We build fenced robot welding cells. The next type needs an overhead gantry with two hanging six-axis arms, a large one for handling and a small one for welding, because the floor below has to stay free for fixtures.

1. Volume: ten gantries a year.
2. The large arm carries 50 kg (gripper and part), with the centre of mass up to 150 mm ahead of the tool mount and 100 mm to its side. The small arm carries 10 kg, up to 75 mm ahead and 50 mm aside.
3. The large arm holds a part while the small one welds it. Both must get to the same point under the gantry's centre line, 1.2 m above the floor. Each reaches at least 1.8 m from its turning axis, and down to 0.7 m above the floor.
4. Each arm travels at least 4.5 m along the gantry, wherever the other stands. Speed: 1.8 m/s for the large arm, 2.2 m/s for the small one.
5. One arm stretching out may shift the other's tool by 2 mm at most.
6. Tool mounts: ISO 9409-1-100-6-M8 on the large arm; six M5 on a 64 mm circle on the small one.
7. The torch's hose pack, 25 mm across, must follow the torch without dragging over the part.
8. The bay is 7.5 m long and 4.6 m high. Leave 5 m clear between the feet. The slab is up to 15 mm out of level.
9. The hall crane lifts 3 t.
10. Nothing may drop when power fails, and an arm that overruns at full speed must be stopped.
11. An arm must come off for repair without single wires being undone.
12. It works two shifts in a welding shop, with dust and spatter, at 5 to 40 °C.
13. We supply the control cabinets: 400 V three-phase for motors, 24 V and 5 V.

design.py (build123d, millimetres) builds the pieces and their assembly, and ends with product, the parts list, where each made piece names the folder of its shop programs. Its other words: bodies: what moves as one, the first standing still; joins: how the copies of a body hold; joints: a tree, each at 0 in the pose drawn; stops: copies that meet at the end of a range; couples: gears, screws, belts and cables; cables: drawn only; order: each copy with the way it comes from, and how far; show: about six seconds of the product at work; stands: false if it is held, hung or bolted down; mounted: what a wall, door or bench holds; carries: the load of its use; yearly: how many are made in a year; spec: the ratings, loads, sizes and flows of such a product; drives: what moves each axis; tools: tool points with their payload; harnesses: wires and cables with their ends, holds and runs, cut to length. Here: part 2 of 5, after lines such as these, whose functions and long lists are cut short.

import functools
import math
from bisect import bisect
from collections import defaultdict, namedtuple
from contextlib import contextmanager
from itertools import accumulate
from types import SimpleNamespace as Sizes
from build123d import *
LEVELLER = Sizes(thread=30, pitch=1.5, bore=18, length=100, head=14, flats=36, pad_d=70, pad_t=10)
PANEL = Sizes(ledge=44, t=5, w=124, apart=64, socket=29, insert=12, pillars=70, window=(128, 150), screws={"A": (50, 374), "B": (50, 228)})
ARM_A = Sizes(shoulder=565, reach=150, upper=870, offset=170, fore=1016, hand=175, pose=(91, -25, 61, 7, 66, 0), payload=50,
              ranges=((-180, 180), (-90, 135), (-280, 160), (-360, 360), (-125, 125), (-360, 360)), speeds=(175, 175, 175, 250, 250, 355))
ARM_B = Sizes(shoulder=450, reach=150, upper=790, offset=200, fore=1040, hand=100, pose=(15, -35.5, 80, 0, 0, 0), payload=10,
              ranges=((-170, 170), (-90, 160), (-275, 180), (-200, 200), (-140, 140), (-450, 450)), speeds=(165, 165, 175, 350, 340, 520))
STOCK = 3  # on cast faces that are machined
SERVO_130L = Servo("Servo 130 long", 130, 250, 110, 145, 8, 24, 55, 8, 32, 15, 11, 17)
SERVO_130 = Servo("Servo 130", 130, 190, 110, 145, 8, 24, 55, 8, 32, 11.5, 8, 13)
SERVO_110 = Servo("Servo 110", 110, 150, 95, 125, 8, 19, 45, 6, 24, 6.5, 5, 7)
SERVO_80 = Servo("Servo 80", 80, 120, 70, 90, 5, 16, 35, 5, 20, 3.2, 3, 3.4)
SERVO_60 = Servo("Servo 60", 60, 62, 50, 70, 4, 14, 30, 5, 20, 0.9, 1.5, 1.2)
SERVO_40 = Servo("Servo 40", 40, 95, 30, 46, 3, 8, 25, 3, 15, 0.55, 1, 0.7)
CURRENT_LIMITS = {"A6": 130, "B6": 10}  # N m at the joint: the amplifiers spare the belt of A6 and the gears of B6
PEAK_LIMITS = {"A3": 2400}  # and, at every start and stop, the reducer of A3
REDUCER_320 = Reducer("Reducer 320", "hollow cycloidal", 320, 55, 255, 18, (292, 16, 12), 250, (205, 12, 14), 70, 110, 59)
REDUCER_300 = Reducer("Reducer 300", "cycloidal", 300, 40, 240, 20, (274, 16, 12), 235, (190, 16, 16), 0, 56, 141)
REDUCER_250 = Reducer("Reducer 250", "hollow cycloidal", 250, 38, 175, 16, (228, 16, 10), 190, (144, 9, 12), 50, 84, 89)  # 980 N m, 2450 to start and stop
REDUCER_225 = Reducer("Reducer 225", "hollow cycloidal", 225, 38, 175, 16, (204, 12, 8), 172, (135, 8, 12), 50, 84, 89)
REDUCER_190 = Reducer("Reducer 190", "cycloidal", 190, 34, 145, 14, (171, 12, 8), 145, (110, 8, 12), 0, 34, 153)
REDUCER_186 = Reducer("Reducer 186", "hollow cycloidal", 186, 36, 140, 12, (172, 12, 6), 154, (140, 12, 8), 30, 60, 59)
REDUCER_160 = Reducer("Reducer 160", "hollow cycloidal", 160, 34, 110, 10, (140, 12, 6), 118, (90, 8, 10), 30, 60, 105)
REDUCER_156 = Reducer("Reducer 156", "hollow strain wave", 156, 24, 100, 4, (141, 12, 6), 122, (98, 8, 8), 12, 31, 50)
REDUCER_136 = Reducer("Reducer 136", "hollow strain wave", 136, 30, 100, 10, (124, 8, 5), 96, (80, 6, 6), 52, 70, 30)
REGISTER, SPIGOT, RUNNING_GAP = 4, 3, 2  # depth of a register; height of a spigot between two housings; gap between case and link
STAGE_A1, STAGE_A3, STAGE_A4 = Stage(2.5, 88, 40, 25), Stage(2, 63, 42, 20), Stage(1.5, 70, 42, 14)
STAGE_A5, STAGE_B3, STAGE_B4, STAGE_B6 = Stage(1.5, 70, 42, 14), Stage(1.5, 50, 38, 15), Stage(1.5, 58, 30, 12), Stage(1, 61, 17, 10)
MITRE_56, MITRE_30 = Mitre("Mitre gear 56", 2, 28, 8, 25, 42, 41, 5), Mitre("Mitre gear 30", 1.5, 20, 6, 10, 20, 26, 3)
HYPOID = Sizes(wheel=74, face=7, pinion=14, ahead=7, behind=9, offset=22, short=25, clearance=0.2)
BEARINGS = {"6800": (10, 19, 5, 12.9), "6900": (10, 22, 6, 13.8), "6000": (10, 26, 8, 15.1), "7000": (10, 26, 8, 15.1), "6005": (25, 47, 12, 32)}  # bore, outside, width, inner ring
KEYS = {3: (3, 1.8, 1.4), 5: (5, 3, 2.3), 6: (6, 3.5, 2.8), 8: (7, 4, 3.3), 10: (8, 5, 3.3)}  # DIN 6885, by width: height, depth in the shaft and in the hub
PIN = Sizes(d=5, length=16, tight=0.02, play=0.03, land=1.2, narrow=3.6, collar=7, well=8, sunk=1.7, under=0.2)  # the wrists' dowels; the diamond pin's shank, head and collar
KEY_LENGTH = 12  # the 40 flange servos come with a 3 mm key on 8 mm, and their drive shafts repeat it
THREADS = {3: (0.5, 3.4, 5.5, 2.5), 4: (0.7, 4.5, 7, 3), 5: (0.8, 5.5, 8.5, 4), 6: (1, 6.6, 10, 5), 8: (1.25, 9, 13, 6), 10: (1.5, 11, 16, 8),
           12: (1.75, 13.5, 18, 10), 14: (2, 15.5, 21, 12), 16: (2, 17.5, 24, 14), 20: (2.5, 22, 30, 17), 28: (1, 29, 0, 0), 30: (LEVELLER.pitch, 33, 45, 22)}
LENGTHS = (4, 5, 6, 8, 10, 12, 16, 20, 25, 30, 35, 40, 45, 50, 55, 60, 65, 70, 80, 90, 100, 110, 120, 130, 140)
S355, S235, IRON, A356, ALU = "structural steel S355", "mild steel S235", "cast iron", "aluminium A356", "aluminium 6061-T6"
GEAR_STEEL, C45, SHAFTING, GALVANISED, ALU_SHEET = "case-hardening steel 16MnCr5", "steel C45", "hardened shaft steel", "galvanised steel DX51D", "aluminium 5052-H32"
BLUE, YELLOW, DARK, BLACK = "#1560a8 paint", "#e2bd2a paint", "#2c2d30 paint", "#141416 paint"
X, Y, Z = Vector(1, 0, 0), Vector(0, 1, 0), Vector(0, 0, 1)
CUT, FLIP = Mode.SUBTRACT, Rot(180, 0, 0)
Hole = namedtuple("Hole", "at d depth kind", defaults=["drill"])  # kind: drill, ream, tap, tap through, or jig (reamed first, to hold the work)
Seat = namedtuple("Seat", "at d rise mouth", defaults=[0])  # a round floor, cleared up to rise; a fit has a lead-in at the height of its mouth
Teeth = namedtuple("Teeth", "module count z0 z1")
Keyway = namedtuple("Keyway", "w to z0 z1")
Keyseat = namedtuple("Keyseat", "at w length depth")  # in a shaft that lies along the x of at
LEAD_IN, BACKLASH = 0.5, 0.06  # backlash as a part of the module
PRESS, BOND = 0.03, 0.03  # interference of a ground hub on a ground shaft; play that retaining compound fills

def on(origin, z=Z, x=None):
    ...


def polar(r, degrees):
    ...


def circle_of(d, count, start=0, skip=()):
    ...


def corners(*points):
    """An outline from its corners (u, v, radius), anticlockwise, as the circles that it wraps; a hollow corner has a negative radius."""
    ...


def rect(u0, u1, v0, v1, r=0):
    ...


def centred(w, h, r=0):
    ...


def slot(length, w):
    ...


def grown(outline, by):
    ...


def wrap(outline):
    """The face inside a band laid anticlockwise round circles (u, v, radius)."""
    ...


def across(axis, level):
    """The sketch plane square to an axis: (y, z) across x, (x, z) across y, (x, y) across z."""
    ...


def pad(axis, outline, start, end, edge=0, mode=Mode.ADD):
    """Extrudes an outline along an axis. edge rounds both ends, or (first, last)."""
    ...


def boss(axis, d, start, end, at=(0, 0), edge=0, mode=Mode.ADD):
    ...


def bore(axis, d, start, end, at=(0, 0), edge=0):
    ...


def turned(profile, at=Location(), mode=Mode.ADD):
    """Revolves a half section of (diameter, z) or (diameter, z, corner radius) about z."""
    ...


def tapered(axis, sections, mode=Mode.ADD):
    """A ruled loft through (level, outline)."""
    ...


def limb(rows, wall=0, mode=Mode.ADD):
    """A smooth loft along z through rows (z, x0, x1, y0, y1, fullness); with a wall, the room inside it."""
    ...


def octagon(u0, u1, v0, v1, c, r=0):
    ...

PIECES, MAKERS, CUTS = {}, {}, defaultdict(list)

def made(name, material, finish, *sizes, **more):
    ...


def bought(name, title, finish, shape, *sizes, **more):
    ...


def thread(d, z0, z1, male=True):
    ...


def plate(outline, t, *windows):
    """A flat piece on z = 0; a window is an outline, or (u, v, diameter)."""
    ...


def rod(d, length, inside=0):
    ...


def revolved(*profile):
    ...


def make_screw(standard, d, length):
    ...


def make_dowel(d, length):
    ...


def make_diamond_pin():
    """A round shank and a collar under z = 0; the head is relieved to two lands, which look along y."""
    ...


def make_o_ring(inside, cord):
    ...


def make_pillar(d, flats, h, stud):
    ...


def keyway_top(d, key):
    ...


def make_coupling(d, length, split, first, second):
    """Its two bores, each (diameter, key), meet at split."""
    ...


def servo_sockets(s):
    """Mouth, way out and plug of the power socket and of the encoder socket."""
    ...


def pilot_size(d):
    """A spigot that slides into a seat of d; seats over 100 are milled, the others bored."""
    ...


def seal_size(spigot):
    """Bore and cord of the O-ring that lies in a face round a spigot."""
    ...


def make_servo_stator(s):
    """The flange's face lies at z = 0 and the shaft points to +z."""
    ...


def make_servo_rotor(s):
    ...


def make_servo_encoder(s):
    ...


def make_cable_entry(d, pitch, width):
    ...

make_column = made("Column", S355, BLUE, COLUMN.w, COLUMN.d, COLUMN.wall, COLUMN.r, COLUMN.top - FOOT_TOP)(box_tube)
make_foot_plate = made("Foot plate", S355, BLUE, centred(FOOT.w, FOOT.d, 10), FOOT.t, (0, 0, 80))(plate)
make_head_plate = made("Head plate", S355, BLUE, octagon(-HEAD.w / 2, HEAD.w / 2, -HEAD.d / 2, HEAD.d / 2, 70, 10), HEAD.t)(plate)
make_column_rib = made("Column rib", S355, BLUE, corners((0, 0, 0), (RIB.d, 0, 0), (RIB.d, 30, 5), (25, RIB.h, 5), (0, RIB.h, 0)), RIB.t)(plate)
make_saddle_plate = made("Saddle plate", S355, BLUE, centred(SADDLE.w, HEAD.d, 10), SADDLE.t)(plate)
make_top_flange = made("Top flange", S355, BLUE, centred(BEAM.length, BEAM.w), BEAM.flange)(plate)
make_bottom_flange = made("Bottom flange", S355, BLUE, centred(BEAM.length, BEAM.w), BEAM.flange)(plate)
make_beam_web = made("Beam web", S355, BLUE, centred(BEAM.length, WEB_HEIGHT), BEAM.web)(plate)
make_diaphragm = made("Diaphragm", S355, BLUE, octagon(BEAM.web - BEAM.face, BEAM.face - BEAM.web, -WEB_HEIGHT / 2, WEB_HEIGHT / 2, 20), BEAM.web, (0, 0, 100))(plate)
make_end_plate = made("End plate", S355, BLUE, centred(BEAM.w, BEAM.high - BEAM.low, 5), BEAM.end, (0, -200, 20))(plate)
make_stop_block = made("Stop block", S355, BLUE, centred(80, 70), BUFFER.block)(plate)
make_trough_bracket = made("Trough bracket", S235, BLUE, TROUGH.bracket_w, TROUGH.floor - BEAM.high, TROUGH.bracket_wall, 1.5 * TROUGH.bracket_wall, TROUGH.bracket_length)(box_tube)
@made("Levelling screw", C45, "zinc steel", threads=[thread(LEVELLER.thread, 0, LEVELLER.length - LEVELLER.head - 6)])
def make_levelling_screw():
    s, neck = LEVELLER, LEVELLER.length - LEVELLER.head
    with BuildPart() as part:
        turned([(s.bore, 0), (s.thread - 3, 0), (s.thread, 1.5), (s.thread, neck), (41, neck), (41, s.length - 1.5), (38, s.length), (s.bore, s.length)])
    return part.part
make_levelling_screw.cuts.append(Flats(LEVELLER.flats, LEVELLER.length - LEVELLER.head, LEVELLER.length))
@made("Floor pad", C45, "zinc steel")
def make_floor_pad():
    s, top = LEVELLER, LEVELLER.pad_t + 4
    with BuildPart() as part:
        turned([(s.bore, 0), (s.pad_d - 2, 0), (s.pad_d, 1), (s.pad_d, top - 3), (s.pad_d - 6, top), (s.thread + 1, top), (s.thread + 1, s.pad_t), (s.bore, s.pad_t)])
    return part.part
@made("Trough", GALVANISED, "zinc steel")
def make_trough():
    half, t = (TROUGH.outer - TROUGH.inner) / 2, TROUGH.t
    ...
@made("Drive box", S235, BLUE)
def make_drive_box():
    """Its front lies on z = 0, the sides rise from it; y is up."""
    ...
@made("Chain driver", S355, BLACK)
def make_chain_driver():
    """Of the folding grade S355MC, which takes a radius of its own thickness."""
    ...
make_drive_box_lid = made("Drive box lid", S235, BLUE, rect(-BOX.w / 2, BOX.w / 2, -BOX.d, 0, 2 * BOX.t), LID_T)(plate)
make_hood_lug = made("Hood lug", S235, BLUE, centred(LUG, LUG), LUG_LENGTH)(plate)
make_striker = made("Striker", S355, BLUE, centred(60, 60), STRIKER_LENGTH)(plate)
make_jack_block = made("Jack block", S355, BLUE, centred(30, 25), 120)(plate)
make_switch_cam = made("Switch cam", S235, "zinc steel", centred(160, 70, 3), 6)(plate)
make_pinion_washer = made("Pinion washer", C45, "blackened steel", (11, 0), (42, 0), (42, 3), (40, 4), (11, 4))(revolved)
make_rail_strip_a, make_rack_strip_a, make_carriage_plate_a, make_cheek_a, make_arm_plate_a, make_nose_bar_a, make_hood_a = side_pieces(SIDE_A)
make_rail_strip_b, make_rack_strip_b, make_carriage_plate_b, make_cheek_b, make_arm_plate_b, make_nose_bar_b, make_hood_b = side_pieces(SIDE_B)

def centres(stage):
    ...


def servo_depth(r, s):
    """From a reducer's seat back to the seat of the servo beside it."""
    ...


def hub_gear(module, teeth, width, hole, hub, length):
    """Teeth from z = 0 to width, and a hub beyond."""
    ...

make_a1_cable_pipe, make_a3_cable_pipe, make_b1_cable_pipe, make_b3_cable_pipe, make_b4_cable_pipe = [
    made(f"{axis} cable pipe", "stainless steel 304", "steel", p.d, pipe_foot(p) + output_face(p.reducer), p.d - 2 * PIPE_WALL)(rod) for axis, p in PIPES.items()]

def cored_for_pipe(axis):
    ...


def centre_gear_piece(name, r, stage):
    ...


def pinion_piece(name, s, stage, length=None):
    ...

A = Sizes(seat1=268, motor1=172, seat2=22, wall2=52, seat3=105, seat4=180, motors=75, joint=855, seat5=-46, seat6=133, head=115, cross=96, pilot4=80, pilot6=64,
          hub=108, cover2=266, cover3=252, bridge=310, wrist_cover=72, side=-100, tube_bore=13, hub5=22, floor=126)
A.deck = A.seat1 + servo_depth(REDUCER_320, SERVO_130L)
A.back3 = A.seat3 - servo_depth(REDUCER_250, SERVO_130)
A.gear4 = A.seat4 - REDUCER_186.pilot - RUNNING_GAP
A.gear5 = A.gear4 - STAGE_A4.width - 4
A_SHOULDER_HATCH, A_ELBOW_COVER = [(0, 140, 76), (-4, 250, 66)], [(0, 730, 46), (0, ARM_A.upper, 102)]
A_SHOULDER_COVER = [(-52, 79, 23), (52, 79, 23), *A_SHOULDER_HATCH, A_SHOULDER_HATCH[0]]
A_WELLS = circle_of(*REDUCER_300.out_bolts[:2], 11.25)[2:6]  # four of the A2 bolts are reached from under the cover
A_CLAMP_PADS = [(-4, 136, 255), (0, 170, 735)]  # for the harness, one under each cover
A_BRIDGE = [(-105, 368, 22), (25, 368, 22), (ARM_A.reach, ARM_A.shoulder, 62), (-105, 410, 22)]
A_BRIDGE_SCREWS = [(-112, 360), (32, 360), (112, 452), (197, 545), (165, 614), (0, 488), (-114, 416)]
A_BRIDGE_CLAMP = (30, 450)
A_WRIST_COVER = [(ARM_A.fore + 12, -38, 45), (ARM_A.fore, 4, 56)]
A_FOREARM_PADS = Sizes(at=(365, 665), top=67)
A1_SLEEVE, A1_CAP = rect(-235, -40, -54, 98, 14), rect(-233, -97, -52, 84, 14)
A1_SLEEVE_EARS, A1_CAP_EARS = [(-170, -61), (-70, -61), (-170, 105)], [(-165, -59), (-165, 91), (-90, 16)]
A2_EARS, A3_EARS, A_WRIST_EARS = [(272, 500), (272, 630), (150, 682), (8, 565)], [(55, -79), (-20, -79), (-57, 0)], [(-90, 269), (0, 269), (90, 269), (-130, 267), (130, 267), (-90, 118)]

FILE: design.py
BATTERY = Sizes(cover=(70, 110), t=3, window=(52, 78), screws=(54, 94), board=(44, 70), holes=(36, 62), pillar=8, holder=-8)

make_a1_centre_gear = centre_gear_piece("A1 centre gear", REDUCER_320, STAGE_A1)
make_a1_centre_gear.cuts.extend(Hole(Pos(0, y, STAGE_A1.width), 8, STAGE_A1.width + 1, "jig") for y in (-85, 85))
make_centre_gear_225 = centre_gear_piece("Centre gear 225", REDUCER_225, STAGE_A3)
make_a4_centre_gear = centre_gear_piece("A4 centre gear", REDUCER_186, STAGE_A4)
make_a1_pinion = pinion_piece("A1 pinion", SERVO_130L, STAGE_A1)
make_a3_pinion = pinion_piece("A3 pinion", SERVO_130, STAGE_A3)
make_a4_pinion = pinion_piece("A4 pinion", SERVO_80, STAGE_A4, A.gear4 - A.motors - 6)
make_a5_pinion = pinion_piece("A5 pinion", SERVO_80, STAGE_A5, A.gear5 - A.motors - 6)
make_a5_shaft_gear = made("A5 shaft gear", GEAR_STEEL, "steel", STAGE_A5.module, STAGE_A5.wheel, STAGE_A5.width, MITRE_56.bore, MITRE_56.hub, A.hub5)(hub_gear)
make_a5_shaft_gear.cuts.extend([Teeth(STAGE_A5.module, STAGE_A5.wheel, 0, STAGE_A5.width), Keyway(MITRE_56.key, keyway_top(MITRE_56.bore, MITRE_56.key), 0, A.hub5)])


def link_face(r):
    """From a reducer's seat to the face of the link that it turns."""
    return r.h + RUNNING_GAP


def ears(axis, spots, start, end):
    for at in spots:
        boss(axis, 19, start, end, at)


@made("A base", IRON, DARK)
def make_a_base():
    top = A.seat1 - link_face(REDUCER_320) + STOCK
    tub = corners((-205, -222, 14), (160, -222, 20), (232, -170, 20), (232, 170, 20), (160, 222, 20), (-205, 222, 14))
    with BuildPart() as part:
        pad("z", rect(-297, 242, -270, 270, 20), -STOCK, 28, (0, 4))
        pad("z", tub, 20, 185, (0, 8))
        pad("z", rect(-200, 150, -246, 246, 10), 72, 180, 6)
        pad("z", rect(-290, -190, -190, 190, 12), 20, 165, (0, 8))
        pad("x", rect(-62, 62, 53, 137, 10), -294, -280)
        boss("z", 330, 175, top)
        for y in (-165, 165):
            pad("z", rect(-280, -225, y - 18, y + 18, 8), 160, 186, (0, 5))
        pad("z", corners((-180, -197, 8), (152, -197, 8), (207, -157, 8), (207, 157, 8), (152, 197, 8), (-180, 197, 8)), -STOCK, 160, mode=CUT)
        pad("z", rect(-170, 126, -222, 222, 8), 96, 156, mode=CUT)
        pad("z", rect(-272, -160, -166, 166, 8), -STOCK, 143, mode=CUT)
        for y in (-189, 189):
            pad("z", rect(-38, 38, y - 12, y + 12, 5), PANEL.ledge, PANEL.ledge + 22)
        bore("z", 160, 155, 190)
        bore("z", REDUCER_320.bore + 6, 165, top)
        pad("x", rect(-BATTERY.window[1] / 2, BATTERY.window[1] / 2, 95 - BATTERY.window[0] / 2, 95 + BATTERY.window[0] / 2, 5), -300, -270, mode=CUT)
    return part.part


@made("A turret", IRON, YELLOW)
def make_a_turret():
    low, top, shoulder, motor = A.seat1 - STOCK, A.deck + STOCK, (ARM_A.reach, ARM_A.shoulder), polar(centres(STAGE_A1), A.motor1)
    near, far = A.seat2 + STOCK, A.seat2 - A.wall2 - STOCK
    with BuildPart() as part:
        turned([(0, low), (326, low), (326, 271), (432, 271, 5), (432, 292, 8), (372, 294, 12), (364, top, 4), (0, top)])
        pad("z", rect(-240, -100, -72, 116, 24), 274, top, (6, 0))
        pad("z", rect(-125, 60, 90, 200, 16), 285, top)
        pad("z", corners((40, 100, 6), (140, 100, 6), (140, 128, 6), (66, 194, 6), (40, 194, 6)), 286, top)
        pad("z", corners((128, 129, 4), (142, 145, 4), (88, 193, 4), (74, 177, 4)), 304, 336, 3, CUT)
        pad("y", [(60, 300, 8), (200, 284, 8), (*shoulder, 168)], far, near, 3)
        boss("x", 74, 120, 186, (50, 328), (0, 5))
        pad("z", rect(165, 226, -40, 40, 8), low, 290, (0, 4))
        bore("z", 240, low, A.seat1 + 52, edge=(0, 4))
        bore("z", 330, A.seat1 + 34, A.seat1 + 54, edge=5)
        pad("z", rect(-222, -120, -54, 98, 20), A.seat1 + 34, A.seat1 + 52, 5, CUT)
        bore("z", cored_for_pipe("A1"), low, top)
        bore("z", 102, A.seat1 + 22, top, motor)
        bore("z", 114, A.seat1 + 17, A.seat1 + 52, motor, (2, 0))
        bore("y", REDUCER_300.spigot - 8, A.seat2 - 17, near, shoulder)
        bore("y", 104, far, near, shoulder)
        pad("y", [(ARM_A.reach + u, ARM_A.shoulder, 12) for u in (-100, 100)], -10, near, mode=CUT)  # grease way
        pad("y", corners((70, 310, 8), (195, 310, 8), (222, 368, 8), (60, 368, 8)), -16, 8, 4, CUT)
    return part.part


A_LUG = (108, -116)
# z, x from and to, y from and to, fullness
A_BEAM = [(70, -96, 96, 80, 262, 4), (130, -104, 104, 90, 264, 4), (195, -102, 100, 103, 264, 4), (290, -92, 84, 115, 264, 4), (400, -84, 68, 133, 263, 4.5),
          (510, -80, 63, 141, 260, 4.5), (620, -78, 62, 146, 255, 4.5), (720, -78, 66, 149, 248, 4.5), (800, -76, 76, 151, 245, 4)]


@made("A upper arm", IRON, YELLOW)
def make_a_upper_arm():
    inner, elbow = A.seat2 + link_face(REDUCER_300) - STOCK, (0, ARM_A.upper)
    with BuildPart() as part:
        boss("y", 310, inner, 190, edge=(0, 12))
        tapered("z", [(62, rect(-141, 141, 68, 189, 12)), (140, rect(-120, 118, 101, 188, 12)), (330, rect(-70, 62, 132, 186, 12))])
        bore("y", 246, A.hub + STOCK, 196, edge=(8, 0))
        pad("y", corners((-170, -170, 0), (50, -170, 0), (0, 0, 0), (-170, 0, 0)), 150, 196, mode=CUT)
        pad("y", [(*A_LUG, 42), (134, -52, 17)], 146, 196, 5)
        pad("y", [(0, 0, 62), (0, 100, 62)], 105, 243, (0, 5))
        limb(A_BEAM)
        boss("y", 226, A.seat3 + link_face(REDUCER_250) - STOCK, 249, elbow, (0, 14))
        pad("y", A_SHOULDER_COVER, 225, A.cover2 + STOCK)
        pad("y", A_ELBOW_COVER, 225, A.cover3 + STOCK)
        for at in A_WELLS[::3]:
            boss("y", 43, 105, 230, at)
        limb(A_BEAM[1:], 10, CUT)
        for x, y, z in A_CLAMP_PADS:
            pad("y", rect(x - 23, x + 23, z - 13, z + 13, 5), y - 18, y)
        for at in A_WELLS:
            bore("y", 31, A.hub + STOCK, 280, at)
        pad("y", [(0, 0, 50), (0, 150, 50)], 116, 233, 10, CUT)
        pad("y", rect(-80, 80, 82, 150, 12), 114, 228, 8, CUT)
        bore("y", 88, 200, 250)
        bore("y", 140, inner, 98, edge=(0, 10))
        bore("y", 200, 178, 238, elbow, 6)
        bore("y", 60, 130, 190, elbow)
        pad("y", grown(A_SHOULDER_HATCH, -18), 190, 280, mode=CUT)
        pad("y", grown(A_ELBOW_COVER, -18), 190, 280, mode=CUT)
    return part.part


@made("A cable bridge", A356, YELLOW)
def make_a_cable_bridge():
    foot, top = A.deck - STOCK, A.bridge + STOCK
    with BuildPart() as part:
        pad("y", A_BRIDGE, 277, top, (5, 0))
        boss("y", 96, 246, 280, (ARM_A.reach, ARM_A.shoulder))
        pad("y", rect(-106, -26, 348, 418, 16), 120, 282)
        pad("z", rect(-124, -8, 122, 196, 8), foot, A.deck + 12)
        pad("y", grown(A_BRIDGE, -6), 282, top, mode=CUT)
        boss("y", 46, 281, 286, A_BRIDGE_CLAMP)
        for at in A_BRIDGE_SCREWS:
            boss("y", 17, 281, top, at)
        pad("y", rect(-100, -32, 357, 412, 10), 110, 290, mode=CUT)
        bore("y", 84, 240, 290, (ARM_A.reach, ARM_A.shoulder))
    return part.part


@made("A elbow housing", A356, YELLOW)
def make_a_elbow_housing():
    z, seat, back = ARM_A.offset, A.seat3 + STOCK, A.back3 - STOCK
    motor, rear, front = centres(STAGE_A3), A.motors - STOCK, A.seat4 + STOCK
    with BuildPart() as part:
        boss("y", REDUCER_250.d, back, seat)
        pad("y", rect(-60, 60, 122, 130), back, seat, mode=CUT)
        pad("y", rect(-60, -27.5, 118, 130), back, seat, mode=CUT)  # room for the tool holder
        pad("y", rect(-70, 180, -78, 84, 26), back, 101, (0, 6))
        tapered("x", [(rear + 14, rect(-134, 134, 100, 276, 24)), (150, rect(-134, 134, 92, 272, 40)), (174, rect(-112, 112, 84, 266, 60))])
        pad("x", rect(-140, 140, 98, 282, 20), rear, rear + 15)
        boss("x", 192, 140, front, (0, z))
        pad("x", [(centres(STAGE_A4), z, 42), (106, 220, 20), (70, 220, 20)], 140, 174, (0, 5))
        pad("y", rect(rear + 0.5, 176, 40, 125, 12), 40, 99)
        pad("x", rect(50, 138, 4, 68, 8), 150, 196, (0, 6))
        bore("y", REDUCER_250.d + 12, seat, 150)
        bore("y", 150, A.seat3 - 44, seat)
        bore("y", 196, 54, 82, edge=6)
        pad("y", rect(105, 166, -64, 150, 14), 55, 88, 5, CUT)
        pad("x", rect(-120, 120, 113, 260, 28), rear + 17, 140, (0, 6), CUT)
        bore("y", cored_for_pipe("A3"), back, seat)
        bore("y", 98, back, A.seat3 - 19, (motor, 0))
        pad("x", [(-centres(STAGE_A5), z, 38), (0, z - 1, 60), (centres(STAGE_A4), z, 38), (0, z + 24, 60)], rear + 17, 152, mode=CUT)
        bore("x", 69, 140, A.gear4 + 1.5, (centres(STAGE_A4), z))
        bore("x", 130, 140, front, (0, z))
    return part.part


@made("A forearm", A356, YELLOW)
def make_a_forearm():
    root, tip = A.seat4 + link_face(REDUCER_186) - STOCK, A.joint + SPIGOT + STOCK
    with BuildPart() as part:
        turned([(38, root), (161, root), (161, 272, 4), (121, 272, 3), (121, 722, 60), (84, 775, 40), (84, 815, 12), (118, 835, 5), (118, tip), (56, tip), (56, 830, 10), (66, 815, 10), (66, 770, 40),
                (103, 718, 50), (103, 252, 10), (38, 252)], on((0, 0, 0), X))
        for x in A_FOREARM_PADS.at:
            pad("z", rect(x - 12, x + 12, -34, 34, 8), 53, A_FOREARM_PADS.top, (0, 3))
    return part.part


@made("A wrist housing", A356, YELLOW)
def make_a_wrist_housing():
    root, centre, seat, lid = A.joint - STOCK, (ARM_A.fore, 0), A.seat5 - STOCK, A.wrist_cover + STOCK
    with BuildPart() as part:
        turned([(0, root), (118, root), (118, 875, 3), (82, 875, 4), (72, 905, 20), (72, 990), (0, 990)], on((0, 0, 0), X))
        boss("y", 108, -40, 50, centre)
        boss("y", 160, seat, -35, centre, (0, 3))
        pad("y", rect(root, ARM_A.fore + 90, -74.5, 74.5), -70, 70, mode=Mode.INTERSECT)  # flats for the jaws
        pad("y", A_WRIST_COVER, 40, lid, (6, 0))
        bore("y", 84, seat, lid, centre)
        pad("y", rect(ARM_A.fore - 14, ARM_A.fore + 32, -58, -20, 14), 50, lid, mode=CUT)
        bore("x", 70, root, A.joint + 1)
        bore("x", 41, root, 880)
        bore("x", 54, 874, 940)
        bore("x", 38, 930, 1000)
    return part.part


@made("A hand housing", A356, YELLOW)
def make_a_hand_housing():
    inner, outer, top = A.seat5 - link_face(REDUCER_156), A.side - STOCK, A.head + STOCK
    with BuildPart() as part:
        pad("y", [(0, 0, 96), (98, -44, 14), (112, -20, 11), (112, 20, 11), (98, 44, 14)], outer, inner - 5, (0, 3))
        boss("y", 170, inner - 12, inner)
        tapered("x", [(x, [(0, 0, r), (-84, 46, 8), (-84, -46, 8)]) for x, r in ((88, 58), (102, 75), (top, 75))])
        boss("y", 28, inner - 12, -24, (A.cross, 0))
        boss("x", 58, 70, 95, edge=(8, 0))
        boss("x", 66, 81.5, 95)
        bore("x", 48, 76, top, edge=(4, 0))
        bore("x", 56, 85.5, top)
    return part.part


@made("A wrist cover", ALU, YELLOW)
def make_a_wrist_cover():
    """It carries the cross shaft's bearing."""
    with BuildPart() as part:
        pad("z", [(u - ARM_A.fore, -v, r) for u, v, r in A_WRIST_COVER], 0, 12)
    return part.part


@made("A1 motor sleeve", "PA12", YELLOW)
def make_a1_motor_sleeve():
    with BuildPart() as part:
        pad("z", A1_SLEEVE, A.deck, 720)
        ears("z", A1_SLEEVE_EARS, A.deck, A.deck + 12)
        ears("z", A1_CAP_EARS[:1], 708, 720)
        pad("z", grown(A1_SLEEVE, -3), A.deck, 708, mode=CUT)
        pad("z", grown(A1_CAP, -3), 700, 720, mode=CUT)
        pad("x", rect(-20, 50, A.deck - 20, 520, 15), -50, -30, mode=CUT)
    return part.part


@made("A1 motor cap", "PA12", YELLOW)
def make_a1_motor_cap():
    with BuildPart() as part:
        pad("z", A1_CAP, 720, 826, (0, 6))
        ears("z", A1_CAP_EARS, 720, 726)
        pad("z", grown(A1_CAP, -3), 720, 823, (0, 3), CUT)
    return part.part


@made("A2 motor cover", "PA12", YELLOW)
def make_a2_motor_cover():
    rim = A.seat2 - A.wall2
    body = corners((15, 349, 8), (180, 349, 8), (265, 470, 8), (265, 675, 8), (15, 675, 8))
    end = corners((45, 440, 8), (160, 440, 8), (205, 500, 8), (205, 660, 8), (45, 660, 8))
    with BuildPart() as part:
        tapered("y", [(rim, body), (-228, body), (-282, end)])
        pad("y", corners((100, 345, 4), (186, 343, 4), (250, 436, 4), (238, 446, 4), (176, 356, 4), (100, 356, 4)), -226, -214)
        tapered("z", [(362, rect(183, 204, -216, -206, 2)), (470, rect(259, 266, -150, -142, 2))])
        ears("y", A2_EARS, rim - 6, rim)
        for at in ((-79, 607), (-123, 542), (-170, 484)):
            bore("x", 6, 255, 270, at)
        tapered("y", [(rim, grown(body, -3)), (-227, grown(body, -3)), (-278, grown(end, -3))], CUT)
        pad("x", rect(-90, rim + 20, 380, 480, 15), 5, 25, mode=CUT)
    return part.part


@made("A3 motor cover", "PA12", YELLOW)
def make_a3_motor_cover():
    rim, outline = A.back3, rect(-50, 176, -72, 72, 14)
    with BuildPart() as part:
        pad("y", outline, -198, rim, (10, 0))
        ears("y", A3_EARS, rim - 6, rim)
        pad("y", grown(outline, -3), -195, rim, (7, 0), CUT)
        pad("y", rect(-60, -5, 25, 80, 5), -135, rim, mode=CUT)
    return part.part


@made("A wrist motor cover", "PA12", YELLOW)
def make_a_wrist_motor_cover():
    rim, end = rect(-131, 131, A.floor, 262, 8), rect(-106, 106, A.floor, 244, 8)
    with BuildPart() as part:
        tapered("x", [(-135, end), (-66, rim), (A.motors, rim)])
        ears("x", A_WRIST_EARS, A.motors - 6, A.motors)
        tapered("x", [(-132, grown(end, -3)), (-66, grown(rim, -3)), (A.motors, grown(rim, -3))], CUT)
        pad("z", rect(-125, -60, -75, -10, 12), A.floor - 10, A.floor + 5, mode=CUT)
    return part.part


A_BELT_SCREWS = [*circle_of(176, 6, 30), (113, 22), (113, -22)]


@made("A belt cover", "PA12", BLACK)
def make_a_belt_cover():
    with BuildPart() as part:
        pad("z", [(0, 0, 94), (110, -20, 10), (110, 20, 10)], 0, 3)
        boss("z", 164, 0, 26, edge=(0, 8))
        bore("z", 158, 0, 23, edge=(0, 5))
    return part.part


make_a_shoulder_cover = made("A shoulder cover", ALU_SHEET, YELLOW, A_SHOULDER_COVER, 4)(plate)
make_a_elbow_cover = made("A elbow cover", ALU_SHEET, YELLOW, A_ELBOW_COVER, 4)(plate)
make_a_bridge_cover = made("A bridge cover", ALU_SHEET, YELLOW, A_BRIDGE, 4)(plate)
make_a1_stop_dog = made("A1 stop dog", S355, YELLOW, corners((-28, 0, 0), (28, 0, 0), (28, 36, 6), (70, 36, 5), (70, 60, 5), (22, 60, 3), (22, 68, 3), (-22, 68, 3), (-22, 60, 3),
                                                            (-70, 60, 5), (-70, 36, 5), (-28, 36, 6)), 20)(plate)
make_a6_gear_case = made("A6 gear case", ALU, BLACK, (56, 0), (A.pilot6 - 1, 0), (pilot_size(A.pilot6), LEAD_IN), (pilot_size(A.pilot6), SPIGOT), (148, SPIGOT), (150, SPIGOT + 1), (150, 20), (148, 21),
                         (101, 21), (100, 20.5), (100, 16), (56, 16))(revolved)
# ISO 9409-1-100-6-M8, with a 63 H7 register
make_a_tool_flange = made("A tool flange", C45, "blackened steel", (30, 4), (118, 4), (118, 0.5), (119, 0), (124, 0), (125, 0.5), (125, 16), (123, 17), (64, 17), (63, 16.5), (63, 11), (30, 11))(revolved)
A.tube, A.shaft, A.cross_shaft, A.hand_shaft = (A.gear5 - A.hub5, ARM_A.fore - MITRE_30.back - 1.1), (A.motors + 36, ARM_A.fore - 12), (-99, 81), (-99, -12)  # from and to
make_a5_drive_tube = made("A5 drive tube", SHAFTING, "steel", 25, A.tube[1] - A.tube[0], A.tube_bore)(rod)
make_a6_drive_shaft = made("A6 drive shaft", SHAFTING, "steel", 10, A.shaft[1] - A.shaft[0])(rod)
make_a6_cross_shaft = made("A6 cross shaft", SHAFTING, "steel", 10, A.cross_shaft[1] - A.cross_shaft[0])(rod)
make_a6_hand_shaft = made("A6 hand shaft", SHAFTING, "steel", 10, A.hand_shaft[1] - A.hand_shaft[0])(rod)
make_a_connector_plate, make_b_connector_plate = [
    made(f"{tag} connector plate", S235, "zinc steel", octagon(-PANEL.w / 2, PANEL.w / 2, -span / 2 - 6, span / 2 + 6, 28, 3), PANEL.t,
         *[rect(u - 17.5, u + 17.5, -41, 41, 2) for u in (-PANEL.apart / 2, PANEL.apart / 2)])(plate) for tag, (_, span) in PANEL.screws.items()]
make_battery_cover = made("Battery cover", S235, DARK, centred(*BATTERY.cover, 6), BATTERY.t)(plate)
make_battery_board = made("Battery board", "FR4", "green plastic", centred(*BATTERY.board), 1.6, *[(BATTERY.holder, y, 3.2) for y in (-8.5, 8.5)])(plate)


# ------------------------------------------------------------------ pieces: arm B
B = Sizes(seat1=275, motor1=90, seat2=-55, wall2=35, seat3=-55, seat4=170, shroud=70, tube=204, plate=828, face=-62, ring=-72, lid=-109, head=82,
          pinions={"B5": (-88, HYPOID.offset), "B6": (-91, -HYPOID.offset)}, wall=957, journals=(964, 992), hub=(-58, -91), wheel6=-106, wheel_bore=36, hollow=35, window=34)
B.deck = B.seat1 + servo_depth(REDUCER_225, SERVO_110)
B.root = B.seat4 + link_face(REDUCER_136)
B.housing = B.root + 2 * B.tube
B.shaft = -centres(STAGE_B6)
# Crossed roller rings: outside, parting and outer bolt circle of each
RING = Sizes(bore=40, h=12, inner=50, B5=(100, 70, 90), B6=(90, 65, 79))
B_SECTION = corners((-119, -60, 14), (30, -60, 20), (58, -30, 20), (58, 30, 20), (30, 60, 20), (-119, 60, 14))
B_PLATE_SCREWS, B_PLATE_DOWELS = [(y, z) for y, z in ((-107, 53), (-5, 51), (47, 27)) for z in (-z, z)], [(-80, 52), (25, -49)]
B_HATCH, B_HATCH_SCREWS = rect(625, 805, -50, 10, 8), [(x, y) for x in (650, 715, 780) for y in (-43.5, 3.5)]
B_WRIST_ARM = [(844, -43, 4), (ARM_B.fore, 0, 54), (844, 43, 4)]
B_LID_SCREWS = [(x, z) for x, z in ((858, 42), (925, 44), (990, 46), (ARM_B.fore + 33, 33)) for z in (-z, z)]
B_COVER_EARS, B3_EARS = [(266, 410), (266, 490), (130, 561)], [(20, -57), (-57, 0), (20, 65)]

make_b3_centre_gear = centre_gear_piece("B3 centre gear", REDUCER_160, STAGE_B3)
make_b4_centre_gear = centre_gear_piece("B4 centre gear", REDUCER_136, STAGE_B4)
make_b1_pinion = pinion_piece("B1 pinion", SERVO_110, STAGE_A3)
make_b3_pinion = pinion_piece("B3 pinion", SERVO_80, STAGE_B3)
make_b4_pinion = pinion_piece("B4 pinion", SERVO_60, STAGE_B4)
B_BASE_JIG = (45, 225)
B_BASE_FEEDS = Sizes(at=(-122, 122), w=28, length=80)  # pads beside the connector plate, which carry the thick wall on to the foot's risers
B2_PORTS = ((0, 127), (79, 115.3))  # grease ways: direction from the shoulder, and distance to the wall's edge


@made("B base", IRON, DARK)
def make_b_base():
    top = B.seat1 - link_face(REDUCER_225) + STOCK
    with BuildPart() as part:
        pad("z", centred(296, 296, 22), -STOCK, 20, (0, 3))
        turned([(0, 10), (290, 10), (254, 212, 8), (200, 212, 3), (200, top), (0, top)])
        pad("x", rect(-37, 37, 66, 180, 8), -142, -110)
        turned([(0, -STOCK), (256, -STOCK), (256, PANEL.ledge, 2), (214, PANEL.ledge), (202, 170, 8), (238, 186, 3), (238, 200, 3), (56, 200), (56, top), (0, top)], mode=CUT)
        for x in B_BASE_FEEDS.at:
            pad("z", Pos(x, 0) * wrap(centred(B_BASE_FEEDS.w, B_BASE_FEEDS.length, 8)), -STOCK, PANEL.ledge)
        for a in B_BASE_JIG:
            bore("z", 26, -STOCK, 193, polar(105, a))  # way for the screws to the mill's table
        pad("x", rect(-BATTERY.window[0] / 2, BATTERY.window[0] / 2, 123 - BATTERY.window[1] / 2, 123 + BATTERY.window[1] / 2, 5), -150, -85, mode=CUT)
    return part.part


@made("B turret", IRON, YELLOW)
def make_b_turret():
    low, top, shoulder, motor = B.seat1 - STOCK, B.deck + STOCK, (ARM_B.reach, ARM_B.shoulder), polar(centres(STAGE_A3), B.motor1)
    far, near = B.seat2 - STOCK, B.seat2 + B.wall2 + STOCK
    with BuildPart() as part:
        turned([(0, low), (232, low), (232, 278), (260, 278, 3), (260, 302, 5), (244, 304, 5), (236, top, 4), (0, top)])
        pad("z", rect(-60, 60, 60, 165, 14), 281, top, (6, 0))
        pad("y", [(-60, 322, 10), (100, 309, 10), (180, 324, 22), (253, 385, 24), (253, 515, 24), (205, 536, 20), (130, 551, 20), (-30, 538, 20), (-76, 480, 20), (-76, 385, 20)], far, near, 3)
        pad("z", rect(-150, -110, -22, 22, 6), 298, 326, 3)
        pad("z", rect(50, 84, 100, 147, 10), 282, 302)  # lug for the mill's table
        bore("z", 150, low, B.seat1 + 44, edge=(0, 4))
        bore("z", cored_for_pipe("B1"), low, top)
        bore("z", 84, B.seat1 + 20, top, motor)
        bore("y", REDUCER_190.spigot - 8, far, B.seat2 + 11, shoulder)
        bore("y", 85, far, near, shoulder)
        for a, _ in B2_PORTS:
            pad("y", [(*shoulder, 9), (*tuple(Vector(shoulder) + polar(59, a))[:2], 9)], far, B.seat2 + B.wall2 - 6, mode=CUT)
        bore("y", 36, far, near, (-30, 372))
    return part.part


B_BEAM = [(20, -92, 88, -168, -97, 4), (100, -88, 72, -169, -96, 4), (190, -78, 50, -169, -95, 4), (300, -70, 38, -168, -95, 4.5), (430, -67, 36, -166, -95, 4.5),
          (560, -64, 40, -163, -95, 4.5), (670, -60, 48, -160, -96, 4.5), (770, -60, 58, -157, -97, 4.5)]
B_PLUGS = [(-16, 315), (-13, 578)]
B_CLAMP_PADS = [(-8, -119, 132), (-6, -119, 642)]  # for the harness, one in each window


@made("B upper arm", IRON, YELLOW)
def make_b_upper_arm():
    inner, elbow = B.seat2 - link_face(REDUCER_190) + STOCK, (0, ARM_B.upper)
    with BuildPart() as part:
        boss("y", 200, -173, inner, edge=(10, 0))
        boss("y", 160, -162, inner, elbow, (10, 0))
        limb(B_BEAM)
        limb(B_BEAM[1:-1], 12, CUT)
        pad("y", [(0, 0, 76), (-8, 130, 34)], -180, -121, (0, 6), CUT)
        pad("y", [(-6, 640, 28), (*elbow, 62)], -180, -117, (0, 6), CUT)
        bore("y", 40, -120, inner, elbow)
        for x, y, z in B_CLAMP_PADS:
            pad("y", rect(x - 22, x + 22, z - 12, z + 12, 5), y, y + 17)
    return part.part


B4_MOTOR, B4_HARNESS, B_ELBOW_PLUG = -52, 158, (153, 59)  # the places of motor and harness in degrees from +y toward +z


@made("B elbow housing", A356, YELLOW)
def make_b_elbow_housing():
    z, seat, back = ARM_B.offset, B.seat3 - STOCK, B.seat3 + servo_depth(REDUCER_160, SERVO_80) + STOCK
    rear = B.seat4 - servo_depth(REDUCER_136, SERVO_60) - STOCK
    with BuildPart() as part:
        pad("y", [(0, 0, 80), (108, -32, 22), (176, 40, 18), (170, 66, 18), (-44, 60, 18)], seat, back, 3)
        pad("y", corners((rear, 0, 8), (150, 0, 12), (192, 36, 12), (196, 160, 8), (rear, 160, 8)), -50, 56, 5)
        turned([(0, B.shroud), (150, B.shroud), (170, 110, 20), (170, 176, 15), (149, 192), (149, 200 + STOCK), (0, 200 + STOCK)], on((0, 0, z), X))
        pad("x", rect(2, 80, 108, 186, 14), rear, 172, (0, 6))
        pad("x", rect(-100, 100, 100, 205), 60, rear, mode=CUT)
        bore("x", 138, 60, rear, (0, z))
        bore("x", 94, B.seat4 - 28, 210, (0, z))
        bore("x", 130, B.seat4 + STOCK, 210, (0, z))
        bore("x", cored_for_pipe("B4"), 100, 160, (0, z))
        bore("y", 96, seat, B.seat3 + 32)
        bore("y", cored_for_pipe("B3"), seat, back)
        pad("y", [(0, 0, 68), (108, -30, 12), (168, 42, 12), (160, 62, 12), (-40, 56, 12)], -38, -22, 4, CUT)
        pad("y", corners((138, 16, 8), (150, 16, 8), (182, 44, 8), (184, 116, 8), (138, 116, 8)), -40, 44, 4, CUT)
        bore("y", 26, 40, 60, B_ELBOW_PLUG)
        bore("y", SERVO_80.spigot - 8, -36, back, (centres(STAGE_B3), 0))
        bore("x", SERVO_60.spigot - 8, rear, 156, Vector(0, z) + polar(centres(STAGE_B4), B4_MOTOR))
    return part.part


@made("B forearm tube", A356, YELLOW)
def make_b_forearm_tube():
    """Two in a row. The front end repeats the reducer's output."""
    with BuildPart() as part:
        turned([(46, -STOCK), (112, -STOCK), (112, B.tube - 1, 2), (102, B.tube - 1), (102, B.tube + REGISTER + STOCK), (56, B.tube + REGISTER + STOCK), (56, B.tube - 12), (100, B.tube - 16, 4),
                (100, 18, 4), (46, 18)])
    return part.part


@made("B motor housing", A356, YELLOW)
def make_b_motor_housing():
    root, front = B.housing - STOCK, B.plate + STOCK
    neck = corners((-58, -57, 50), (30, -57, 30), (57, -30, 30), (57, 30, 30), (30, 57, 30), (-58, 57, 50))
    with BuildPart() as part:
        tapered("x", [(root, neck), (root + 25, neck), (690, B_SECTION), (front, B_SECTION)])
        pad("z", B_HATCH, -63, -36)
        pad("y", rect(685, 712, 2, 26, 4), 54, 62, (0, 2))
        tapered("x", [(root + 21, grown(neck, -6)), (root + 27, grown(neck, -6)), (692, grown(B_SECTION, -6)), (front, grown(B_SECTION, -6))], CUT)
        for at in B_PLATE_SCREWS + B_PLATE_DOWELS:
            boss("x", 14, front - 28, front, at)
        pad("z", rect(648, 792, -37, -3, 8), -66, -40, mode=CUT)
        bore("x", 44, root, root + 30)
    return part.part


@made("B wrist arm", A356, YELLOW)
def make_b_wrist_arm():
    rear, outer = B.plate - STOCK, B.lid - STOCK
    with BuildPart() as part:
        pad("x", B_SECTION, rear, B.plate + 10, (0, 3))
        pad("y", [(837, -43, 4), *B_WRIST_ARM[1:2], (837, 43, 4)], outer, B.face + STOCK)
        pad("y", corners((834, -62, 3), (915, -62, 8), (915, -22, 5), (834, -22, 3)), -64, -14, (0, 4))
        pad("y", corners((834, 22, 3), (912, 22, 5), (912, 48, 8), (834, 56, 3)), -64, -14, (0, 4))
        pad("y", rect(846, B.wall - 1, -37, 37, 8), outer, -69, mode=CUT)
        bore("y", HYPOID.wheel - 6, outer, 0, (ARM_B.fore, 0))
        bore("x", 40, rear, 850, (10, 0))
    return part.part


@made("B hand housing", A356, YELLOW)
def make_b_hand_housing():
    with BuildPart() as part:
        pad("y", [(0, 0, 32), (62, -24, 8), (62, 24, 8)], B.ring + RING.h + STOCK, -18)
        boss("y", 66, B.ring + RING.h - STOCK, -40)
        boss("x", 98, 50, B.head + STOCK, edge=(5, 0))
        boss("x", 32, 60, B.head + STOCK, (B.shaft, 0))
        bore("x", B.hollow + 2, 45, 90)
    return part.part

@made("B turret cover", A356, YELLOW)
def make_b_turret_cover():
    rim = B.seat2 + B.wall2
    outline = lambda rear, front, r: corners((rear + 35, 344, r), (front - 30, 344, r), (front, 375, r), (front, 520, r), (front - 35, 554, r), (rear + 45, 554, r), (rear, 490, r), (rear, 395, r))
    sections = [(rim - STOCK, outline(-106, 259, 16)), (90, outline(-128, 254, 16)), (135, outline(-112, 246, 16)), (172, outline(-78, 215, 16))]
    with BuildPart() as part:
        tapered("y", sections)
        fillet(part.faces().sort_by(Axis.Y)[-1].edges(), 7)
        ears("y", B_COVER_EARS, rim - STOCK, rim + 6)
        tapered("y", [(min(y, 167), grown(o, -5)) for y, o in sections], CUT)
        pad("z", rect(-60, 60, rim - 20, 163, 6), 330, 353, mode=CUT)
    return part.part


@made("B3 motor cover", "PA12", YELLOW)
def make_b3_motor_cover():
    rim, outline = B.seat3 + servo_depth(REDUCER_160, SERVO_80), [(0, 0, 50), (104, -40, 10), (104, 48, 10), (-25, 48, 10)]
    with BuildPart() as part:
        pad("y", outline, rim, 139, (0, 8))
        ears("y", B3_EARS, rim, rim + 6)
        pad("y", grown(outline, -3), rim, 136, (0, 5), CUT)
        pad("z", rect(-24, 6, rim - 20, 112, 8), 45, 65, mode=CUT)
    return part.part


@made("B rear guard", ALU_SHEET, BLACK)
def make_b_rear_guard():
    with BuildPart() as part:
        with BuildSketch():
            Circle(76)
            Circle(26, mode=CUT)
            split(bisect_by=across("y", 5), keep=Keep.BOTTOM)
        extrude(amount=2)
    return part.part


make_b_motor_hatch = made("B motor hatch", ALU_SHEET, YELLOW, B_HATCH, 3)(plate)
make_b1_stop_dog = made("B1 stop dog", S355, YELLOW, corners((-19, -12, 3), (19, -12, 3), (19, 30, 10), (12, 90, 4), (-12, 90, 4), (-19, 30, 10)), 8)(plate)
make_b_wrist_cover = made("B wrist cover", ALU_SHEET, YELLOW, B_WRIST_ARM, 3)(plate)
B.drive_shaft, B.shank = (B.plate + SERVO_40.reach + 1, B.wall - 17), B.wall - 16  # from and to; the end of a hypoid pinion
make_b_drive_shaft = made("B drive shaft", SHAFTING, "steel", SERVO_40.shaft, B.drive_shaft[1] - B.drive_shaft[0])(rod)
make_b6_cross_shaft = made("B6 cross shaft", SHAFTING, "steel", MITRE_30.bore, B.shaft - 12 - B.wheel6)(rod)
RING.pilot = pilot_size(RING.bore)
# It centres hand, ring and B5 wheel on one another and carries the cross shaft's bearings
make_b5_hub = made("B5 hub", C45, "blackened steel", (22, 16), (26, 16), (26, 0.5), (27, 0), (39, 0), (RING.pilot, 0.5), (RING.pilot, 14), (pilot_size(B.wheel_bore), 14), (pilot_size(B.wheel_bore), 32.5), (35, 33),
                   (27, 33), (26, 32.5), (26, 25), (22, 25))(revolved)
make_b6_pinion = made("B6 pinion", GEAR_STEEL, "steel", (0, 0), (9, 0), (10, 0.5), (10, 45), (13, 45), (13, 47), (18, 47), (19, 47.5), (19, 56.5), (18, 57), (0, 57))(revolved)  # one with its shaft
make_b6_pinion.cuts.append(Teeth(STAGE_B6.module, STAGE_B6.pinion, 47, 47 + STAGE_B6.width))
# A neck for the lip seal, the teeth, and a spigot for the ring
make_b6_ring_gear = made("B6 ring gear", GEAR_STEEL, "steel", (B.hollow, 0.5), (36, 0), (39, 0), (RING.pilot, 0.5), (RING.pilot, 4), (62, 4), (63, 4.5), (63, 14.5), (62, 15), (RING.pilot, 15), (RING.pilot, 19.5), (39, 20),
                         (36, 20), (B.hollow, 19.5))(revolved)
make_b6_ring_gear.cuts.append(Teeth(STAGE_B6.module, STAGE_B6.wheel, 4, 15))
make_b_tool_flange = made("B tool flange", C45, "blackened steel", (B.hollow, 0.5), (36, 0), (39, 0), (RING.pilot, 0.5), (RING.pilot, 5), (59, 5), (60, 5.5), (60, 10), (76, 10), (76, 22), (74, 23), (36, 23), (B.hollow, 22.5))(revolved)


# ------------------------------------------------------------------ fitting: copies, fastenings and their order
Copy = namedtuple("Copy", "name piece at body")
PLACES, BODIES, STEPS = defaultdict(list), defaultdict(list, frame=[]), [[]]
JOINS, JOINTS, COUPLES, DRIVES, STOPS, TOOLS, MOUNTED = [], [], [], [], [], [], []
MOTORS, ENDS, HOLDS, FITTED = {}, {}, {}, {}  # servos, sockets, clamps and the last piece before each harness


def spot(at, *point):
    return [round(v, 3) for v in (at * Pos(*point or (0, 0, 0))).position]


def way(at, direction=Z):
    return [round(v, 6) for v in (at * Pos(direction)).position - at.position]


def copy(piece, body, at):
    piece = getattr(piece, "piece", piece)
    PLACES[piece].append(at)
    new = Copy(f"{piece}-{len(PLACES[piece])}", piece, at, body)
    BODIES[body].append(new.name)
    return new


def step(copies, source=None, travel=100, **more):
    STEPS[-1].append({"put": [getattr(c, "name", c) for c in copies], **({"from": source, "travel": travel} if source else {}), **more})


def put(piece, body, at, source=Z, travel=100, **more):
    """One copy, which comes in from the direction source of its own frame."""
    new = copy(piece, body, at)
    step([new], way(at, source) if STEPS[-1] and not more else None, travel, **more)
    return new


@contextmanager
def aside(name, source=None, travel=300, **more):
    """What is fitted inside is built as a group and then goes in as one."""
    STEPS.append([])
    yield
    steps = STEPS.pop()
    STEPS[-1].append({"group": name, "steps": steps})
    step(["@" + name], source, travel, **more)


def join(how, first, *others):
    JOINS.extend([first.name, other.name, how] for other in others)
    return first


def machine(target, *cuts):
    """Gives a copy's piece features that are laid out in the product's frame."""
    for cut in cuts:
        cut = cut._replace(at=target.at.inverse() * cut.at)
        if any(type(old) is type(cut) and old[1:] == cut[1:] and (old.at.position - cut.at.position).length < 0.01 for old in CUTS[target.piece]):
            continue
        CUTS[target.piece].append(cut)
        if isinstance(cut, Hole) and cut.kind.startswith("tap") and ("bought" in PIECES[target.piece] or cut.d == LEVELLER.thread):
            PIECES[target.piece].setdefault("threads", []).append({**thread(cut.d, 0, 0, False), "from": spot(cut.at), "to": spot(cut.at, 0, 0, -cut.depth)})


def screw(standard, d, length):
    kind = {"ISO4762": "Screw", "ISO4017": "Bolt", "ISO4026": "Set screw", "ISO7380": "Button screw"}[standard]
    return bought(f"{kind} M{d}x{length}", f"{standard} M{d}x{length}", "zinc steel" if kind == "Bolt" else "blackened steel", make_screw, standard, d, length)


def drive_in(parts, face, travel, beside=0):
    """Screws or pins come in along a face's z; where something stands over them, first from beside: a way, or a distance away from the face's middle."""
    if isinstance(beside, Vector):
        return step(parts, path=[way(face, Z * travel), way(face, beside)])
    if not beside:
        return step(parts, way(face), travel)
    for part in parts:
        u, v, _ = (face.inverse() * part.at).position
        step([part], path=[way(face, Z * travel), way(face, Vector(u, v).normalized() * beside)])


def bolts(d, face, spots, clamped, into, sink=0, spotface=0, through=0, engage=None, standard="ISO4762", reach=5, beside=0):
    """Screws that hold clamped, a list of (copy, thickness) from the head on, to the face of into. through: into's thickness, if it is tapped through.
    All screws are of class 12.9, hexagon bolts 10.9, and are set with thread locker."""
    pitch, clear, head, _ = THREADS[d]
    stack = sum(t for _, t in clamped)
    grip = stack - sink
    length = max(n for n in LENGTHS if n <= grip + (engage or through or 1.9 * d))
    screws = []
    for u, v in spots:
        at, level = face * Pos(u, v), stack
        for part, t in clamped:
            machine(part, Hole(at * Pos(0, 0, min(level, grip)), clear, t - max(level - grip, 0) + 1))
            level -= t
        if sink or spotface:
            machine(clamped[0][0], Seat(at * Pos(0, 0, grip), math.ceil(head + (4 if spotface else 1)), sink + spotface))
        machine(into, Hole(at, d, through, "tap through") if through else Hole(at, d, length - grip + 2 * pitch, "tap"))
        screws.append(copy(screw(standard, d, length), into.body, at * Pos(0, 0, grip)))
    drive_in(screws, face, length + reach, beside)
    return screws


def set_screw(hub, at, shaft_d, hub_d, d):
    """A set screw through a hub onto its shaft; at lies on the shaft's axis, with z along the screw."""
    length = max(n for n in LENGTHS if n <= max((hub_d - shaft_d) / 2, 4))
    machine(hub, Hole(at * Pos(0, 0, hub_d / 2), d, (hub_d - shaft_d) / 2 + 1, "tap through"))
    return put(screw("ISO4026", d, length), hub.body, at * Pos(0, 0, shaft_d / 2 + length), travel=length + 10)


def parallel_key(shaft, at, d, w, beside=()):
    """A key in a milled seat; at lies on the shaft's axis, with x along it and z toward the key. beside: the moves out of a housing."""
    height, sunk, _ = KEYS[w]
    machine(shaft, Keyseat(at * Pos(0, 0, d / 2), w, KEY_LENGTH, sunk))
    key = bought(f"Key {w}x{KEY_LENGTH}", f"parallel key DIN 6885 A {w} x {height} x {KEY_LENGTH}", "steel", plate, slot(KEY_LENGTH, w), height, material=C45)
    put(key, shaft.body, at * Pos(0, 0, d / 2 - sunk), **({"path": [way(at, Z * (sunk + 1)), *beside]} if beside else {"travel": 10}))


def coupling(name, body, at, d, length, split, first, second, **how):
    title = f"rigid shaft coupling {d} x {length}, bores {first[0]} and {second[0]} with keyways"
    return put(bought(name, title, "blackened steel", make_coupling, d, length, split, first, second, material=C45), body, at, **how)


def dowel(d, length):
    return bought(f"Dowel {d}x{length}", f"ISO2338 {d}x{length}", None, make_dowel, d, length)


def dowels(d, length, face, spots, upper, t, lower, depth):
    """Dowels driven through upper, t thick, into lower; both are reamed through."""
    pins = []
    for u, v in spots:
        machine(upper, Hole(face * Pos(u, v) * FLIP, d, t + 2, "ream"))
        machine(lower, Hole(face * Pos(u, v), d, depth + 2, "ream"))
        pins.append(join("press", copy(dowel(d, length), lower.body, face * Pos(u, v, -length / 2)), lower))
    drive_in(pins, face, t + length, 250)


def pin_pair(face, spots, lower):
    """A dowel and a diamond pin, pressed half into lower before the other piece goes on and traps the collar. The lands stand square to the line between the two."""
    p, (first, second) = PIN, [face * Pos(*at) for at in spots]
    diamond = bought(f"Diamond pin {p.d}x{p.length}", f"diamond locating pin {p.d} x {p.length} with collar, hardened and ground", "steel", make_diamond_pin, material="bearing steel 100Cr6")
    machine(lower, Seat(second * Pos(0, 0, -p.sunk), p.well, p.sunk + 1), *[Hole(at, p.d, p.length / 2 + 2, "ream") for at in (first, second)])
    join("press", put(dowel(p.d, p.length), lower.body, first * Pos(0, 0, -p.length / 2), travel=p.length), lower)
    join("press", put(diamond, lower.body, face * on(spots[1], Z, Vector(spots[1]) - Vector(spots[0])), travel=p.length), lower)


def pin_holes(face, spots, upper, t):
    machine(upper, *[Hole(face * Pos(*at) * FLIP, PIN.d, t + 2, "ream") for at in spots])


def bearing(size, at, housing, shaft_body, source=Z, travel=60, bonded=True):
    """A sealed ball bearing that stands on at, bonded or clamped in its seat; gives its inner ring, whose light press fit is drawn size to size"""
    inside, outside, width, split = BEARINGS[size]
    title, finish, more = (f"BEARING {size}", None, {}) if size[0] == "6" else (f"angular contact ball bearing {size}, sealed", "steel", {"material": "bearing steel 100Cr6"})
    outer = copy(bought(f"Bearing {size} outer", title, finish, rod, outside - BOND, width, split + 0.06, **more), housing.body, at)
    inner = copy(bought(f"Bearing {size} inner", title, finish, rod, split, width, inside, **more), shaft_body, at)
    step([outer, inner], way(at, source), travel)
    if bonded:
        join("glue", outer, housing)
    return inner


def hinge(name, parent, at, limits=None):
    JOINTS.append({"name": name, "type": "hinge", "on": parent, "moves": name, "at": spot(at), "axis": way(at), **({"range": limits} if limits else {})})


def couple(follows, drive, ratio, follower, driver, **more):
    """One joint drives. The motors of A5, A6 and B6 also make up for the joints that their shafts pass, which a couple can't add"""
    COUPLES.append({"follows": follows, "drive": drive, **({"ratio": ratio} if ratio else {}), "between": [follower.name, driver.name], **more})


def o_ring(spigot, body, face, side):
    inside, cord = seal_size(spigot)
    ring = bought(f"O-ring {inside}x{cord}", f"ORING {inside}x{cord}", None, make_o_ring, inside, cord, material="rubber NBR")
    put(ring, body, face * Pos(0, 0, side * 0.4 * cord), Z * -side, 90)


@contextmanager
def servo(axis, s, carrier, face, phase=0, spin=0, rotor_on=None, travel=120):
    """A servo on carrier. What is fitted inside goes onto its shaft first. spin turns its sockets, phase its key."""
    title = f"AC servo motor {s.square} flange, {s.torque} Nm, 400 V {s.amps} A, with 24 V spring brake and absolute encoder"
    at, body = face * Rot(0, 0, spin), f"{axis} motor"
    with aside(body, way(face, -Z), travel):
        stator = copy(bought(f"{s.name} stator", title, BLACK, make_servo_stator, s, grams=round(720 * s.kg)), carrier.body, at)
        rotor = copy(bought(f"{s.name} rotor", title, "steel", make_servo_rotor, s, grams=round(250 * s.kg)), body, face * Rot(0, 0, phase))
        encoder = copy(bought(f"{s.name} encoder", title, "#b3221c plastic", make_servo_encoder, s, grams=round(15 * s.kg)), carrier.body, at)
        step([stator, rotor, encoder])
        o_ring(s.spigot, carrier.body, face, -1)
        yield Sizes(stator=stator, rotor=rotor, body=body, torque=s.torque)
    bolts(s.screw, at * FLIP, circle_of(s.pcd, 4, 45), [(stator, 1.5 * s.screw)], carrier, engage=1.7 * s.screw)
    hinge(body, rotor_on or carrier.body, face)
    MOTORS[axis] = s
    for kind, place in zip(("power", "encoder"), servo_sockets(s)):
        socket(f"{axis} {kind}", stator, *place, Y, fitted_in_place=not axis.startswith("travel"))  # in the arms the plugs go on after threading


def drive(axis, motor, ratio, speed, efficiency=0.8, **more):
    rated = min(motor.torque * ratio * efficiency, CURRENT_LIMITS.get(axis, math.inf))
    DRIVES.append({"joint": axis, "by": [motor.stator.name, motor.rotor.name], "rated": round(rated), "peak": round(min(2.2 * rated, PEAK_LIMITS.get(axis, math.inf))), "speed": speed, "brake": True, **more})


def entry_plate(d, pitch, width=None):
    return bought(f"Cable entry {d}x{pitch}", f"split cable entry clamp, {d} bore, holes {pitch} apart", "black plastic", make_cable_entry, d, pitch, width or d + 16, material="PA6")


def cable_entry(name, wall, face, d, pitch, width=None, **how):
    """A split entry plate that grips a bundle where it passes a wall."""
    entry = put(entry_plate(d, pitch, width), wall.body, face, travel=20)
    FITTED[name] = bolts(5, face, [(0, -pitch / 2), (0, pitch / 2)], [(entry, 8)], wall, **how)[-1].name
    HOLDS[name] = {"by": entry.name, "at": spot(face, 0, 0, 4), "along": way(face)}


def raised_entry(name, wall, face, d, h, pitch=60, through=0):
    """An entry plate on two pillars, h from the wall."""
    stud, spots = through or 10, [face * Pos(0, v) for v in (-pitch / 2, pitch / 2)]
    pillar = bought(f"Pillar {h}", f"hexagon spacer M6 x {h}, male and female", "zinc steel", make_pillar, 6, 10, h, stud, material=C45, threads=[thread(6, 0, -stud)])
    machine(wall, *[Hole(at, 6, through, "tap through") if through else Hole(at, 6, stud + 1, "tap") for at in spots])
    posts = [put(pillar, wall.body, at, travel=20) for at in spots]
    entry = put(entry_plate(d, pitch), wall.body, face * Pos(0, 0, h), travel=20)
    for post in posts:
        FITTED[name] = bolts(6, post.at * Pos(0, 0, h), [(0, 0)], [(entry, 8)], post)[-1].name
    HOLDS[name] = {"by": entry.name, "at": spot(entry.at, 0, 0, 4), "along": way(face)}
